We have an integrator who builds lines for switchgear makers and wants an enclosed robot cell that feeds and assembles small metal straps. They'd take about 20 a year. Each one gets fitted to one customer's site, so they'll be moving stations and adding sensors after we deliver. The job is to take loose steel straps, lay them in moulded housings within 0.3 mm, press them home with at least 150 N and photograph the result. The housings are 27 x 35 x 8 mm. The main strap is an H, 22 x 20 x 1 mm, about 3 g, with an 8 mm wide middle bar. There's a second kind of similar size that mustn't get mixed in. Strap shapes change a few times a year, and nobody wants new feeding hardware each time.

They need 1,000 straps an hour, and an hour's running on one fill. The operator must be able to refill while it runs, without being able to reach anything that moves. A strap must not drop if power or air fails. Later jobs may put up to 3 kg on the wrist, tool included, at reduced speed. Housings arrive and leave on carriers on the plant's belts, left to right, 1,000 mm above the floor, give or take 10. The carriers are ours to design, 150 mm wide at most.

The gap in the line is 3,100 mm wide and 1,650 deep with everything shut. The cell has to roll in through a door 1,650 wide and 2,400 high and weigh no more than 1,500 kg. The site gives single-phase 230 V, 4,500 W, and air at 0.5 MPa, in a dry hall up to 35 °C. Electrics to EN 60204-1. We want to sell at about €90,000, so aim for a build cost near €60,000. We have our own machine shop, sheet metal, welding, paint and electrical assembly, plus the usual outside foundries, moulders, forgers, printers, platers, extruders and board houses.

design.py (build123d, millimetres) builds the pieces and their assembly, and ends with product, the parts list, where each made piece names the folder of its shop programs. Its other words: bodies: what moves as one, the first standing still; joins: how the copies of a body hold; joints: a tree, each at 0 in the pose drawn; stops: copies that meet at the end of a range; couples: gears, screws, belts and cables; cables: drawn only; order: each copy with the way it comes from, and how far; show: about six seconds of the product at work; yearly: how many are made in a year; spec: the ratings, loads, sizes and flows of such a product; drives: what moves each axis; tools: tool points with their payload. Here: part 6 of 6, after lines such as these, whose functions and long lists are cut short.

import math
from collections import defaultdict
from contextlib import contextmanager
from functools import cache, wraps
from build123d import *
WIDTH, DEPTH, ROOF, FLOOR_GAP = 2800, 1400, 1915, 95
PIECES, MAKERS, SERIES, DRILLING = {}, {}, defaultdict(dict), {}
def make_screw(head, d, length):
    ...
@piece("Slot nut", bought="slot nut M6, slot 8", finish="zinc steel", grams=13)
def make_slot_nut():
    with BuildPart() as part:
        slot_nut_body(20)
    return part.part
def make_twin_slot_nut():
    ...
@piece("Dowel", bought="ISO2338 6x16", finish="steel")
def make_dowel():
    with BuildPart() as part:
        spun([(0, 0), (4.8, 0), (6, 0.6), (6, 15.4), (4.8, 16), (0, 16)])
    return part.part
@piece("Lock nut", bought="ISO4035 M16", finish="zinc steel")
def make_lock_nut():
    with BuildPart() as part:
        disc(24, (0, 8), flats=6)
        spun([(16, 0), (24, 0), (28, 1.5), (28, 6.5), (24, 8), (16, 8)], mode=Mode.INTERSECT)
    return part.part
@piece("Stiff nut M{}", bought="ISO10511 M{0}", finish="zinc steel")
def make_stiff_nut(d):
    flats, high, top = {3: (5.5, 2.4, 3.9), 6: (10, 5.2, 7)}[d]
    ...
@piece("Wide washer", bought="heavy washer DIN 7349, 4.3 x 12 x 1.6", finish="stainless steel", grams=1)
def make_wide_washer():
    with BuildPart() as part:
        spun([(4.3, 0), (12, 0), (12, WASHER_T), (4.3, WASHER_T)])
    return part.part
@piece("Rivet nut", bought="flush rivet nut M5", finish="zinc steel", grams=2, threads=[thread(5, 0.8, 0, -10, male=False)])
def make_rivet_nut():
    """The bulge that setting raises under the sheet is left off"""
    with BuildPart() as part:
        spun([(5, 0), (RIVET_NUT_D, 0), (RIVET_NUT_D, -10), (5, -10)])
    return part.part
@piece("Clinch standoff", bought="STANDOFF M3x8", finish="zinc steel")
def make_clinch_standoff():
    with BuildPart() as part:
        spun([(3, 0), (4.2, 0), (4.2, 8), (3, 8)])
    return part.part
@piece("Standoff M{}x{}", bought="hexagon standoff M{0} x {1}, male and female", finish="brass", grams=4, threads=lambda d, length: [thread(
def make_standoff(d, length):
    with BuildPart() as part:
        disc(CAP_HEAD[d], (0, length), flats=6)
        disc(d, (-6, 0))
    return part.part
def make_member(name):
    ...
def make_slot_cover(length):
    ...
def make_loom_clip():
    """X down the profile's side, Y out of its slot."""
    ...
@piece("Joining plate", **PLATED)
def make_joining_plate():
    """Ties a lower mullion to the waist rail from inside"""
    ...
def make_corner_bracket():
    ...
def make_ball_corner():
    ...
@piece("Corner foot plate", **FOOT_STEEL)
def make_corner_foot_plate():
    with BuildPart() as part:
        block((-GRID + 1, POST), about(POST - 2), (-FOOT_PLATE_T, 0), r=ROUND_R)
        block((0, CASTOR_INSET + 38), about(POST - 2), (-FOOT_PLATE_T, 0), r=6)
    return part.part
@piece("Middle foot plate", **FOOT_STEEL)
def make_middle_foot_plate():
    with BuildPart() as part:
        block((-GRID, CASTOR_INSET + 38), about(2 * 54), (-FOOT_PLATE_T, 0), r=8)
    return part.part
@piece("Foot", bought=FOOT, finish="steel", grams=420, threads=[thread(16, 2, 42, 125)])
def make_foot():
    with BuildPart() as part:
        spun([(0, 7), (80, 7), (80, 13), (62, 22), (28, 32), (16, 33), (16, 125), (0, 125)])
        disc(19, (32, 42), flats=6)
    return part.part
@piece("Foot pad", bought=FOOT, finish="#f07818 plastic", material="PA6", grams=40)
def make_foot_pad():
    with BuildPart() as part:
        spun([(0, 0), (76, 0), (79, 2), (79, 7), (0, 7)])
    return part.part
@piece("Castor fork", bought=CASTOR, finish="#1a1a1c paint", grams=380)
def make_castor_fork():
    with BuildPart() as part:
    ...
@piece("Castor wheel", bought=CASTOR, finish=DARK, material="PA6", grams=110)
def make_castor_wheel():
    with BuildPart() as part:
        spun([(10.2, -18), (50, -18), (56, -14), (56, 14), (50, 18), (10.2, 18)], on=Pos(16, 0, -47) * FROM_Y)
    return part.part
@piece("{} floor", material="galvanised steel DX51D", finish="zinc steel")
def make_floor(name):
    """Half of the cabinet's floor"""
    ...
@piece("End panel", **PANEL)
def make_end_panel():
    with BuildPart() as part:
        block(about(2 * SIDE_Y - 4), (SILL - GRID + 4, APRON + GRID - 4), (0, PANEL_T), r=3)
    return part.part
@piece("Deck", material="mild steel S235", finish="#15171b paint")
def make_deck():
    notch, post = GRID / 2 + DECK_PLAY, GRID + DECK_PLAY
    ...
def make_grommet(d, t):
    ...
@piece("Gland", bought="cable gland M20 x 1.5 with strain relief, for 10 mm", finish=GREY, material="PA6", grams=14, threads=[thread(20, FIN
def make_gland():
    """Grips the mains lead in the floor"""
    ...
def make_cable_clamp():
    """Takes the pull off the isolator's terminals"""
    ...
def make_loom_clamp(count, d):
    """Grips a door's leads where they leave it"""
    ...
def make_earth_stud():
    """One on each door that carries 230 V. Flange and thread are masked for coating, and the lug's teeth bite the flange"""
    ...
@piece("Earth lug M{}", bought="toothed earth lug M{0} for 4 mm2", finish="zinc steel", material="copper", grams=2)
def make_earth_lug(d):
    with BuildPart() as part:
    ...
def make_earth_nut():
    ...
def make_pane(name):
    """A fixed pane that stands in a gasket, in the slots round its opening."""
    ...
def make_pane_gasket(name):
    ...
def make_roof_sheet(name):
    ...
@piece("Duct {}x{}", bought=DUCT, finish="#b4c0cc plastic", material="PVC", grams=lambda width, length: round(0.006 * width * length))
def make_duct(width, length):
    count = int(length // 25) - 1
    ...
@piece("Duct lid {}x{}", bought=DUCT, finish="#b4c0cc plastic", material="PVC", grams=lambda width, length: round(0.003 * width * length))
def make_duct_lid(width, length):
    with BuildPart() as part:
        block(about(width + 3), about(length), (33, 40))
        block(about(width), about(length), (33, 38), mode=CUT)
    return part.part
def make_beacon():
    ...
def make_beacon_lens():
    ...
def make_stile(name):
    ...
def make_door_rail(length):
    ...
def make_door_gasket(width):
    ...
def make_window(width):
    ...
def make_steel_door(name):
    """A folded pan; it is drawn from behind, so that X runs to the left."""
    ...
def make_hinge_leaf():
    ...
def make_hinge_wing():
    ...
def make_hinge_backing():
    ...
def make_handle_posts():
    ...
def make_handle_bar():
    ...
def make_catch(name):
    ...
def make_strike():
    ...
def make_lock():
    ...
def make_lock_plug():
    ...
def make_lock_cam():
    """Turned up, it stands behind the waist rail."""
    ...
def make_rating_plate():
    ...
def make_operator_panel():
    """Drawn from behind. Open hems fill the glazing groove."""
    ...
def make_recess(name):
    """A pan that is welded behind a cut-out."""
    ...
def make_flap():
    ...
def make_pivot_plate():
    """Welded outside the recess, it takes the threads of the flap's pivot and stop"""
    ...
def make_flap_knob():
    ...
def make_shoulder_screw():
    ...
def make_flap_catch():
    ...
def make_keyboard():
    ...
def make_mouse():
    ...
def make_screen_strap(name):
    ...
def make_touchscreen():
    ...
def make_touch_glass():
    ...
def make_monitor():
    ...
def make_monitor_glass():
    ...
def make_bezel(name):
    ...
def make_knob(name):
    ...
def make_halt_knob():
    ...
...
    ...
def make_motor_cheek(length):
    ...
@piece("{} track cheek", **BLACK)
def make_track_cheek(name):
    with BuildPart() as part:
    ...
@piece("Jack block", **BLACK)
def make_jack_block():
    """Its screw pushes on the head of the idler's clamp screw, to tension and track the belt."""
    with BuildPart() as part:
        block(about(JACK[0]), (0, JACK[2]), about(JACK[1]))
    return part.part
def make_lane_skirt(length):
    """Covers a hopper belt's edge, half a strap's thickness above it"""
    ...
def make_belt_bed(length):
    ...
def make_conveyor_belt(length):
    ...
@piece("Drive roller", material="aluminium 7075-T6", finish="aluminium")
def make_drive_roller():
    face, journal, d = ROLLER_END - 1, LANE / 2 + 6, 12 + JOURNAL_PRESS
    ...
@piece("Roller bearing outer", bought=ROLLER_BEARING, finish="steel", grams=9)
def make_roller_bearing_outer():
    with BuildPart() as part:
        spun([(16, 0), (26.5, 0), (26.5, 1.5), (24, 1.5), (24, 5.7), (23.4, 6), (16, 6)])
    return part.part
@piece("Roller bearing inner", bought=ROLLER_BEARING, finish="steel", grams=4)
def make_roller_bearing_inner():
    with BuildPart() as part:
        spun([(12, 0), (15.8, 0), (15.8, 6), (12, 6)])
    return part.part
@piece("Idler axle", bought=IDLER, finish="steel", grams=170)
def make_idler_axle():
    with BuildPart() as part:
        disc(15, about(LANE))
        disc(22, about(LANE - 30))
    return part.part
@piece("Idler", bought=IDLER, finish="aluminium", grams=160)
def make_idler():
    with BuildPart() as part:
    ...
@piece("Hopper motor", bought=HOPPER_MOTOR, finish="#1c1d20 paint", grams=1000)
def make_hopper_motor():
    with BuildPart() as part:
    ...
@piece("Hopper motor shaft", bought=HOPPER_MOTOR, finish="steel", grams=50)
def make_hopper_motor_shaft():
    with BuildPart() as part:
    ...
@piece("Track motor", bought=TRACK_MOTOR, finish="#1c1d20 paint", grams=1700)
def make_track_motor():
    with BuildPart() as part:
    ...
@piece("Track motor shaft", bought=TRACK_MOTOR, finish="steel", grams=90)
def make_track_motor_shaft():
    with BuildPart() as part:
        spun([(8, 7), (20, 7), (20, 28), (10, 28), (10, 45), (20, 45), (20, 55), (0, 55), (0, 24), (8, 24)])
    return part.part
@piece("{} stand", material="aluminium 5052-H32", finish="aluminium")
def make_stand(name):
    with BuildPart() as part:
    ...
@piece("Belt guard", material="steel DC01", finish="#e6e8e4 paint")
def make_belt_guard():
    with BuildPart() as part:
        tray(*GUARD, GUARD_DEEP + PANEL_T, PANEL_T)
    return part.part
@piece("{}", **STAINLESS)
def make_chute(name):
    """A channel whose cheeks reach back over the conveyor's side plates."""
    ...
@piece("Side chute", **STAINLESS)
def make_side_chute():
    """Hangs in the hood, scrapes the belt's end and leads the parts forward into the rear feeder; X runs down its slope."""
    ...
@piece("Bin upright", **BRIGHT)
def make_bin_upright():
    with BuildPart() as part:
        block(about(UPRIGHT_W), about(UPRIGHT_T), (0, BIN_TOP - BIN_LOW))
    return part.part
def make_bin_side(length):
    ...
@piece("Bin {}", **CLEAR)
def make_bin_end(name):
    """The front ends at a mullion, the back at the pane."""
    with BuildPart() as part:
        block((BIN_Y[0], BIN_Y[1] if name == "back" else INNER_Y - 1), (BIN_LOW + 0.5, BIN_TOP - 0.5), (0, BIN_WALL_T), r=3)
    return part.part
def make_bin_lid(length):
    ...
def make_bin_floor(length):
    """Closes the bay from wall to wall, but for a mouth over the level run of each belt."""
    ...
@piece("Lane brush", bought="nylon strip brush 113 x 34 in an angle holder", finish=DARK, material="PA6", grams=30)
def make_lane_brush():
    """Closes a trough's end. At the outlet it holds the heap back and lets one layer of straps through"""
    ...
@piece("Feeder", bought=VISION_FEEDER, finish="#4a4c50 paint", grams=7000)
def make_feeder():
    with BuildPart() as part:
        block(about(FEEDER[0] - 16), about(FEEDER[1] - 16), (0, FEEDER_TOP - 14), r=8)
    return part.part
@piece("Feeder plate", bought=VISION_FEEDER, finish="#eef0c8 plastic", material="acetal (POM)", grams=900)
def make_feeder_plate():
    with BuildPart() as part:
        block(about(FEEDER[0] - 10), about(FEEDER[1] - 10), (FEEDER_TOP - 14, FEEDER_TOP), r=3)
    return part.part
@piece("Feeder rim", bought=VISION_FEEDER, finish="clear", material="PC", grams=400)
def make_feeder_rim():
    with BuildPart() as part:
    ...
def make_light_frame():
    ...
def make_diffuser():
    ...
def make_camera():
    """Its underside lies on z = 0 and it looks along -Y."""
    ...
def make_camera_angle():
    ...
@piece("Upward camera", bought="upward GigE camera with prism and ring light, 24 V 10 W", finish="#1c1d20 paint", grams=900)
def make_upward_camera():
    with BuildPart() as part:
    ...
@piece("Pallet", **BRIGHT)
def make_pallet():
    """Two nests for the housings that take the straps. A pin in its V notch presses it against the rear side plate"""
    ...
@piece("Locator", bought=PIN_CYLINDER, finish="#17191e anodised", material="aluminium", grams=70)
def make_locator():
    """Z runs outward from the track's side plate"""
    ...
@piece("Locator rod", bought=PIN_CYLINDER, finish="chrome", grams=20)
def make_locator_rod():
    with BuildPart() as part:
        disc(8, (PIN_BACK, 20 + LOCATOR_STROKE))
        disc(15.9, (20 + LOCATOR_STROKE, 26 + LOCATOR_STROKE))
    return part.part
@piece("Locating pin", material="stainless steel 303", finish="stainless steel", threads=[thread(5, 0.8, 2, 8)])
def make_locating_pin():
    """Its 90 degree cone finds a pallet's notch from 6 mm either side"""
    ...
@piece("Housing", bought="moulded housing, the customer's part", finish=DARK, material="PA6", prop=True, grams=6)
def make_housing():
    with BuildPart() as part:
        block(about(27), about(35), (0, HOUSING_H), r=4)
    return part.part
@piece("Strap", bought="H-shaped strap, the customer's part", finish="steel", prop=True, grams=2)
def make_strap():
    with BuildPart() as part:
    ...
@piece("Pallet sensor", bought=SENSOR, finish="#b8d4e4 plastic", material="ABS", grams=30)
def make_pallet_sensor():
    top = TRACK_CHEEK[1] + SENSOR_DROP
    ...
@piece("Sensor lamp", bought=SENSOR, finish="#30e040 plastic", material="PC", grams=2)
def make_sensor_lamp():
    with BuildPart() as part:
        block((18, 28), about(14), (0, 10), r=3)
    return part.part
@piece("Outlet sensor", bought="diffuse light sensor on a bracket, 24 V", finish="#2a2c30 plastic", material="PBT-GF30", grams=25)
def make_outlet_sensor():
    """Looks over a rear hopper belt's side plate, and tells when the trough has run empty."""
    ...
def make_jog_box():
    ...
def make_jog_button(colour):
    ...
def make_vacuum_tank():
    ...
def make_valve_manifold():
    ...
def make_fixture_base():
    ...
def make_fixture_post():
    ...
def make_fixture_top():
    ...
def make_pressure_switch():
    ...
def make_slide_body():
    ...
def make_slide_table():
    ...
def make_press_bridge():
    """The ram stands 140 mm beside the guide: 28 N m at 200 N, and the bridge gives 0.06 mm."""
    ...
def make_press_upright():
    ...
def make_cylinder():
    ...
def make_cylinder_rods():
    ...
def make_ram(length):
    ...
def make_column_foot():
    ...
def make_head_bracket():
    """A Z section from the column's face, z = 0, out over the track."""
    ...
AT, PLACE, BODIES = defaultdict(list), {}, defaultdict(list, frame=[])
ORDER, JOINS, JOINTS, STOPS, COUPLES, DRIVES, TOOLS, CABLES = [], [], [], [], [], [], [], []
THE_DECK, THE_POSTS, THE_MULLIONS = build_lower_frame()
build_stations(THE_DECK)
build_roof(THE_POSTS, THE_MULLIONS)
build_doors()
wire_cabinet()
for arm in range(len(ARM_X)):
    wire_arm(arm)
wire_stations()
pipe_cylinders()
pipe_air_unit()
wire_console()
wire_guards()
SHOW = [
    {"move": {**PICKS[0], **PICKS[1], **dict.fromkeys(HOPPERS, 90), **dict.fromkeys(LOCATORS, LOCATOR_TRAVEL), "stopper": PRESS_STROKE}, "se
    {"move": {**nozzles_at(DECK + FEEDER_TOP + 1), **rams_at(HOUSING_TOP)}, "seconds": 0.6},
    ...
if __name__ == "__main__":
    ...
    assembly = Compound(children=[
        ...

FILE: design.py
        *[place * make_forearm_cover() for place in AT["Forearm cover"]],  # Forearm cover
        *[place * make_screw("Button", 3, 10) for place in AT["Button screw M3x10"]],  # Button screw M3x10
        AT["Motor cheek 650"][0] * make_motor_cheek(650),  # Motor cheek 650-1
        AT["Belt bed 650"][0] * make_belt_bed(650),  # Belt bed 650-1
        AT["Conveyor belt 650"][0] * make_conveyor_belt(650),  # Conveyor belt 650-1
        AT["Hopper cheek 650"][0] * make_hopper_cheek(650),  # Hopper cheek 650-1
        *[place * make_lane_skirt(650) for place in AT["Lane skirt 650"]],  # Lane skirt 650
        AT["Motor cheek 935"][0] * make_motor_cheek(935),  # Motor cheek 935-1
        AT["Belt bed 935"][0] * make_belt_bed(935),  # Belt bed 935-1
        AT["Conveyor belt 935"][0] * make_conveyor_belt(935),  # Conveyor belt 935-1
        AT["Hopper cheek 935"][0] * make_hopper_cheek(935),  # Hopper cheek 935-1
        *[place * make_lane_skirt(935) for place in AT["Lane skirt 935"]],  # Lane skirt 935
        AT["Bin floor 635"][0] * make_bin_floor(635),  # Bin floor 635-1
        AT["Bin side 635"][0] * make_bin_side(635),  # Bin side 635-1
        AT["Bin lid 635"][0] * make_bin_lid(635),  # Bin lid 635-1
        AT["Fixture base"][0] * make_fixture_base(),  # Fixture base-1
        *[place * make_fixture_post() for place in AT["Fixture post"]],  # Fixture post
        *[place * make_screw("Sunk", 6, 25) for place in AT["Sunk screw M6x25"]],  # Sunk screw M6x25
        *[place * make_screw("Cap", 6, 25) for place in AT["Cap screw M6x25"]],  # Cap screw M6x25
        AT["Fixture top"][0] * make_fixture_top(),  # Fixture top-1
        AT["Pressure switch"][0] * make_pressure_switch(),  # Pressure switch-1
        AT["Slide body"][0] * make_slide_body(),  # Slide body-1
        AT["Slide table"][0] * make_slide_table(),  # Slide table-1
        AT["Press bridge"][0] * make_press_bridge(),  # Press bridge-1
        AT["Press upright"][0] * make_press_upright(),  # Press upright-1
        *[place * make_screw("Sunk", 5, 25) for place in AT["Sunk screw M5x25"]],  # Sunk screw M5x25
        *[place * make_cylinder() for place in AT["Cylinder"]],  # Cylinder
        *[place * make_cylinder_rods() for place in AT["Cylinder rods"]],  # Cylinder rods
        *[place * make_ram(162) for place in AT["Ram 162"]],  # Ram 162
        *[place * make_screw("Cap", 4, 35) for place in AT["Cap screw M4x35"]],  # Cap screw M4x35
        *[place * make_column_foot() for place in AT["Column foot"]],  # Column foot
        AT["Stopper column"][0] * make_member("Stopper column"),  # Stopper column-1
        *[place * make_screw("Sunk", 8, 30) for place in AT["Sunk screw M8x30"]],  # Sunk screw M8x30
        *[place * make_head_bracket() for place in AT["Head bracket"]],  # Head bracket
        AT["Ram 28"][0] * make_ram(28),  # Ram 28-1
        *[place * make_member("Head column") for place in AT["Head column"]],  # Head column
        *[place * make_camera() for place in AT["Camera"]],  # Camera
        AT["Light controller"][0] * make_case("Light controller"),  # Light controller-1
        AT["Jog box"][0] * make_jog_box(),  # Jog box-1
        *[place * make_jog_button("Green") for place in AT["Green button"]],  # Green button
        *[place * make_jog_button("Blue") for place in AT["Blue button"]],  # Blue button
        *[place * make_jog_button("Red") for place in AT["Red button"]],  # Red button
        AT["Vacuum tank"][0] * make_vacuum_tank(),  # Vacuum tank-1
        AT["Valve manifold"][0] * make_valve_manifold(),  # Valve manifold-1
        *[place * make_screw("Button", 5, 25) for place in AT["Button screw M5x25"]],  # Button screw M5x25
        AT["Junction box"][0] * make_case("Junction box"),  # Junction box-1
        *[place * make_pane("Track") for place in AT["Track pane"]],  # Track pane
        *[place * make_pane_gasket("Track") for place in AT["Track gasket"]],  # Track gasket
        *[place * make_pane("End") for place in AT["End pane"]],  # End pane
        *[place * make_pane_gasket("End") for place in AT["End gasket"]],  # End gasket
        AT["Narrow pane"][0] * make_pane("Narrow"),  # Narrow pane-1
        AT["Narrow gasket"][0] * make_pane_gasket("Narrow"),  # Narrow gasket-1
        AT["Wide pane"][0] * make_pane("Wide"),  # Wide pane-1
        AT["Wide gasket"][0] * make_pane_gasket("Wide"),  # Wide gasket-1
        AT["Left roof rail"][0] * make_member("Left roof rail"),  # Left roof rail-1
        *[place * make_member("Roof beam") for place in AT["Roof beam"]],  # Roof beam
        *[place * make_member("Middle tie") for place in AT["Middle tie"]],  # Middle tie
        *[place * make_corner_bracket() for place in AT["Corner bracket"]],  # Corner bracket
        *[place * make_member("Front tie") for place in AT["Front tie"]],  # Front tie
        AT["Front roof rail"][0] * make_member("Front roof rail"),  # Front roof rail-1
        *[place * make_member("Light hanger") for place in AT["Light hanger"]],  # Light hanger
        AT["Right roof rail"][0] * make_member("Right roof rail"),  # Right roof rail-1
        *[place * make_light_frame() for place in AT["Light frame"]],  # Light frame
        *[place * make_diffuser() for place in AT["Diffuser"]],  # Diffuser
        *[place * make_camera_angle() for place in AT["Camera angle"]],  # Camera angle
        *[place * make_screw("Button", 8, 45) for place in AT["Button screw M8x45"]],  # Button screw M8x45
        *[place * make_loom_clip() for place in AT["Loom clip"]],  # Loom clip
        AT["Rear roof rail"][0] * make_member("Rear roof rail"),  # Rear roof rail-1
        *[place * make_screw("Button", 8, 60) for place in AT["Button screw M8x60"]],  # Button screw M8x60
        *[place * make_screw("Cap", 8, 45) for place in AT["Cap screw M8x45"]],  # Cap screw M8x45
        *[place * make_ball_corner() for place in AT["Ball corner"]],  # Ball corner
        AT["Left roof sheet"][0] * make_roof_sheet("Left"),  # Left roof sheet-1
        AT["Right roof sheet"][0] * make_roof_sheet("Right"),  # Right roof sheet-1
        AT["Beacon"][0] * make_beacon(),  # Beacon-1
        AT["Beacon lens"][0] * make_beacon_lens(),  # Beacon lens-1
        *[place * make_catch("Guard") for place in AT["Guard catch"]],  # Guard catch
        AT["Window 634"][0] * make_window(634.0),  # Window 634-1
        AT["Door gasket 634"][0] * make_door_gasket(634.0),  # Door gasket 634-1
        *[place * make_door_rail(550.0) for place in AT["Door rail 550"]],  # Door rail 550
        *[place * make_stile("Hinge") for place in AT["Hinge stile"]],  # Hinge stile
        *[place * make_screw("Sunk", 5, 60) for place in AT["Sunk screw M5x60"]],  # Sunk screw M5x60
        *[place * make_stile("Closing") for place in AT["Closing stile"]],  # Closing stile
        *[place * make_handle_posts() for place in AT["Handle posts"]],  # Handle posts
        *[place * make_handle_bar() for place in AT["Handle bar"]],  # Handle bar
        *[place * make_screw("Button", 5, 16) for place in AT["Button screw M5x16"]],  # Button screw M5x16
        *[place * make_strike() for place in AT["Strike"]],  # Strike
        *[place * make_screw("Sunk", 4, 10) for place in AT["Sunk screw M4x10"]],  # Sunk screw M4x10
        *[place * make_hinge_leaf() for place in AT["Hinge leaf"]],  # Hinge leaf
        *[place * make_hinge_wing() for place in AT["Hinge wing"]],  # Hinge wing
        *[place * make_screw("Sunk", 5, 16) for place in AT["Sunk screw M5x16"]],  # Sunk screw M5x16
        *[place * make_twin_slot_nut() for place in AT["Twin slot nut"]],  # Twin slot nut
        *[place * make_window(585.0) for place in AT["Window 585"]],  # Window 585
        *[place * make_door_gasket(585.0) for place in AT["Door gasket 585"]],  # Door gasket 585
        *[place * make_door_rail(501.0) for place in AT["Door rail 501"]],  # Door rail 501
        AT["Window 669"][0] * make_window(669.0),  # Window 669-1
        AT["Door gasket 669"][0] * make_door_gasket(669.0),  # Door gasket 669-1
        *[place * make_door_rail(585.0) for place in AT["Door rail 585"]],  # Door rail 585
        AT["Window 694"][0] * make_window(694.0),  # Window 694-1
        AT["Door gasket 694"][0] * make_door_gasket(694.0),  # Door gasket 694-1
        *[place * make_door_rail(610.0) for place in AT["Door rail 610"]],  # Door rail 610
        AT["Rating plate"][0] * make_rating_plate(),  # Rating plate-1
        AT["Operator panel"][0] * make_operator_panel(),  # Operator panel-1
        AT["Keyboard recess"][0] * make_recess("Keyboard"),  # Keyboard recess-1
        AT["Mouse recess"][0] * make_recess("Mouse"),  # Mouse recess-1
        *[place * make_pivot_plate() for place in AT["Pivot plate"]],  # Pivot plate
        AT["Touchscreen strap"][0] * make_screen_strap("Touchscreen"),  # Touchscreen strap-1
        AT["Monitor strap"][0] * make_screen_strap("Monitor"),  # Monitor strap-1
        *[place * make_earth_stud() for place in AT["Earth stud"]],  # Earth stud
        *[place * make_earth_nut() for place in AT["Earth nut"]],  # Earth nut
        AT["Grommet 16x1.5"][0] * make_grommet(16, 1.5),  # Grommet 16x1.5-1
        AT["Door gasket 734"][0] * make_door_gasket(734.0),  # Door gasket 734-1
        *[place * make_door_rail(650.0) for place in AT["Door rail 650"]],  # Door rail 650
        AT["Operator stile"][0] * make_stile("Operator"),  # Operator stile-1
        AT["Touchscreen"][0] * make_touchscreen(),  # Touchscreen-1
        AT["Touch glass"][0] * make_touch_glass(),  # Touch glass-1
        AT["Monitor"][0] * make_monitor(),  # Monitor-1
        AT["Monitor glass"][0] * make_monitor_glass(),  # Monitor glass-1
        AT["Alarm bezel"][0] * make_bezel("Alarm"),  # Alarm bezel-1
        AT["Alarm knob"][0] * make_knob("Alarm"),  # Alarm knob-1
        *[place * make_contact_block() for place in AT["Contact block"]],  # Contact block
        AT["Reset bezel"][0] * make_bezel("Reset"),  # Reset bezel-1
        AT["Reset knob"][0] * make_knob("Reset"),  # Reset knob-1
        *[place * make_bezel("Stop") for place in AT["Stop bezel"]],  # Stop bezel
        *[place * make_knob("Stop") for place in AT["Stop knob"]],  # Stop knob
        AT["Start bezel"][0] * make_bezel("Start"),  # Start bezel-1
        AT["Start knob"][0] * make_knob("Start"),  # Start knob-1
        AT["Halt knob"][0] * make_halt_knob(),  # Halt knob-1
        AT["USB bezel"][0] * make_bezel("USB"),  # USB bezel-1
        AT["USB knob"][0] * make_knob("USB"),  # USB knob-1
        AT["Computer bezel"][0] * make_bezel("Computer"),  # Computer bezel-1
        AT["Computer knob"][0] * make_knob("Computer"),  # Computer knob-1
        AT["Loom clamp 3x6"][0] * make_loom_clamp(3, 6),  # Loom clamp 3x6-1
        *[place * make_flap_catch() for place in AT["Flap catch"]],  # Flap catch
        AT["Flap"][0] * make_flap(),  # Flap-1
        *[place * make_shoulder_screw() for place in AT["Shoulder screw"]],  # Shoulder screw
        AT["Flap knob"][0] * make_flap_knob(),  # Flap knob-1
        AT["Keyboard"][0] * make_keyboard(),  # Keyboard-1
        AT["Mouse"][0] * make_mouse(),  # Mouse-1
        *[place * make_catch("Cabinet") for place in AT["Cabinet catch"]],  # Cabinet catch
        AT["Left door"][0] * make_steel_door("Left"),  # Left door-1
        *[place * make_hinge_backing() for place in AT["Hinge backing"]],  # Hinge backing
        *[place * make_screw("Sunk", 5, 12) for place in AT["Sunk screw M5x12"]],  # Sunk screw M5x12
        *[place * make_steel_door("Middle") for place in AT["Middle door"]],  # Middle door
        AT["Air door"][0] * make_steel_door("Air"),  # Air door-1
        AT["Air recess"][0] * make_recess("Air"),  # Air recess-1
        *[place * make_grommet(22, 1.5) for place in AT["Grommet 22x1.5"]],  # Grommet 22x1.5
        AT["Air unit"][0] * make_air_unit(),  # Air unit-1
        *[place * make_air_bowl() for place in AT["Air bowl"]],  # Air bowl
        *[place * make_bowl_latch() for place in AT["Bowl latch"]],  # Bowl latch
        AT["Gauge dial"][0] * make_gauge_dial(),  # Gauge dial-1
        AT["Slide valve"][0] * make_slide_valve(),  # Slide valve-1
        AT["Cabinet door"][0] * make_steel_door("Cabinet"),  # Cabinet door-1
        AT["Switch recess"][0] * make_recess("Switch"),  # Switch recess-1
        AT["Isolator bezel"][0] * make_bezel("Isolator"),  # Isolator bezel-1
        AT["Isolator knob"][0] * make_knob("Isolator"),  # Isolator knob-1
        *[place * make_cable_clamp() for place in AT["Cable clamp"]],  # Cable clamp
        AT["Loom clamp 2x4"][0] * make_loom_clamp(2, 4),  # Loom clamp 2x4-1
        *[place * make_fan() for place in AT["Fan"]],  # Fan
        *[place * make_lock() for place in AT["Lock"]],  # Lock
        *[place * make_lock_plug() for place in AT["Lock plug"]],  # Lock plug
        *[place * make_ring_nut(19) for place in AT["Ring nut M19"]],  # Ring nut M19
        *[place * make_lock_cam() for place in AT["Lock cam"]],  # Lock cam
        AT["Rear left door"][0] * make_steel_door("Rear left"),  # Rear left door-1
        AT["Rear right door"][0] * make_steel_door("Rear right"),  # Rear right door-1
        AT["Rear end door"][0] * make_steel_door("Rear end"),  # Rear end door-1
        *[place * make_slot_cover(2640.0) for place in AT["Slot cover 2640"]],  # Slot cover 2640
        *[place * make_slot_cover(1820) for place in AT["Slot cover 1820"]],  # Slot cover 1820
        *[place * make_slot_cover(152.0) for place in AT["Slot cover 152"]],  # Slot cover 152
        *[place * make_slot_cover(392.0) for place in AT["Slot cover 392"]],  # Slot cover 392
        *[place * make_slot_cover(243.0) for place in AT["Slot cover 243"]],  # Slot cover 243
        *[place * make_slot_cover(732.0) for place in AT["Slot cover 732"]],  # Slot cover 732
        *[place * make_slot_cover(109.0) for place in AT["Slot cover 109"]],  # Slot cover 109
        AT["Slot cover 514"][0] * make_slot_cover(514.0),  # Slot cover 514-1
        AT["Slot cover 170"][0] * make_slot_cover(170.0),  # Slot cover 170-1
        *[place * make_slot_cover(72.0) for place in AT["Slot cover 72"]],  # Slot cover 72
        *[place * make_slot_cover(70.0) for place in AT["Slot cover 70"]],  # Slot cover 70
        *[place * make_slot_cover(93.0) for place in AT["Slot cover 93"]],  # Slot cover 93
        *[place * make_slot_cover(69.0) for place in AT["Slot cover 69"]],  # Slot cover 69
        AT["Slot cover 1140"][0] * make_slot_cover(1140.0),  # Slot cover 1140-1
        *[place * make_slot_cover(990) for place in AT["Slot cover 990"]],  # Slot cover 990
        *[place * make_slot_cover(1240.0) for place in AT["Slot cover 1240"]],  # Slot cover 1240
        *[place * make_slot_cover(1780) for place in AT["Slot cover 1780"]],  # Slot cover 1780
    ])

product = {
    "name": "Enclosed two-arm SCARA feeding and assembly cell",
    "yearly": 20,
    "pieces": {name: facts for name, facts in PIECES.items() if name in AT},
    "bodies": BODIES,
    "joins": JOINS,
    "joints": JOINTS,
    "stops": STOPS,
    "couples": COUPLES,
    "drives": DRIVES,
    "tools": TOOLS,
    "cables": CABLES,
    "order": ORDER,
    "show": SHOW,
    "spec": {"size": [WIDTH, None, None], "grams": 1350000, "volts": 230, "watts": 4500},
}
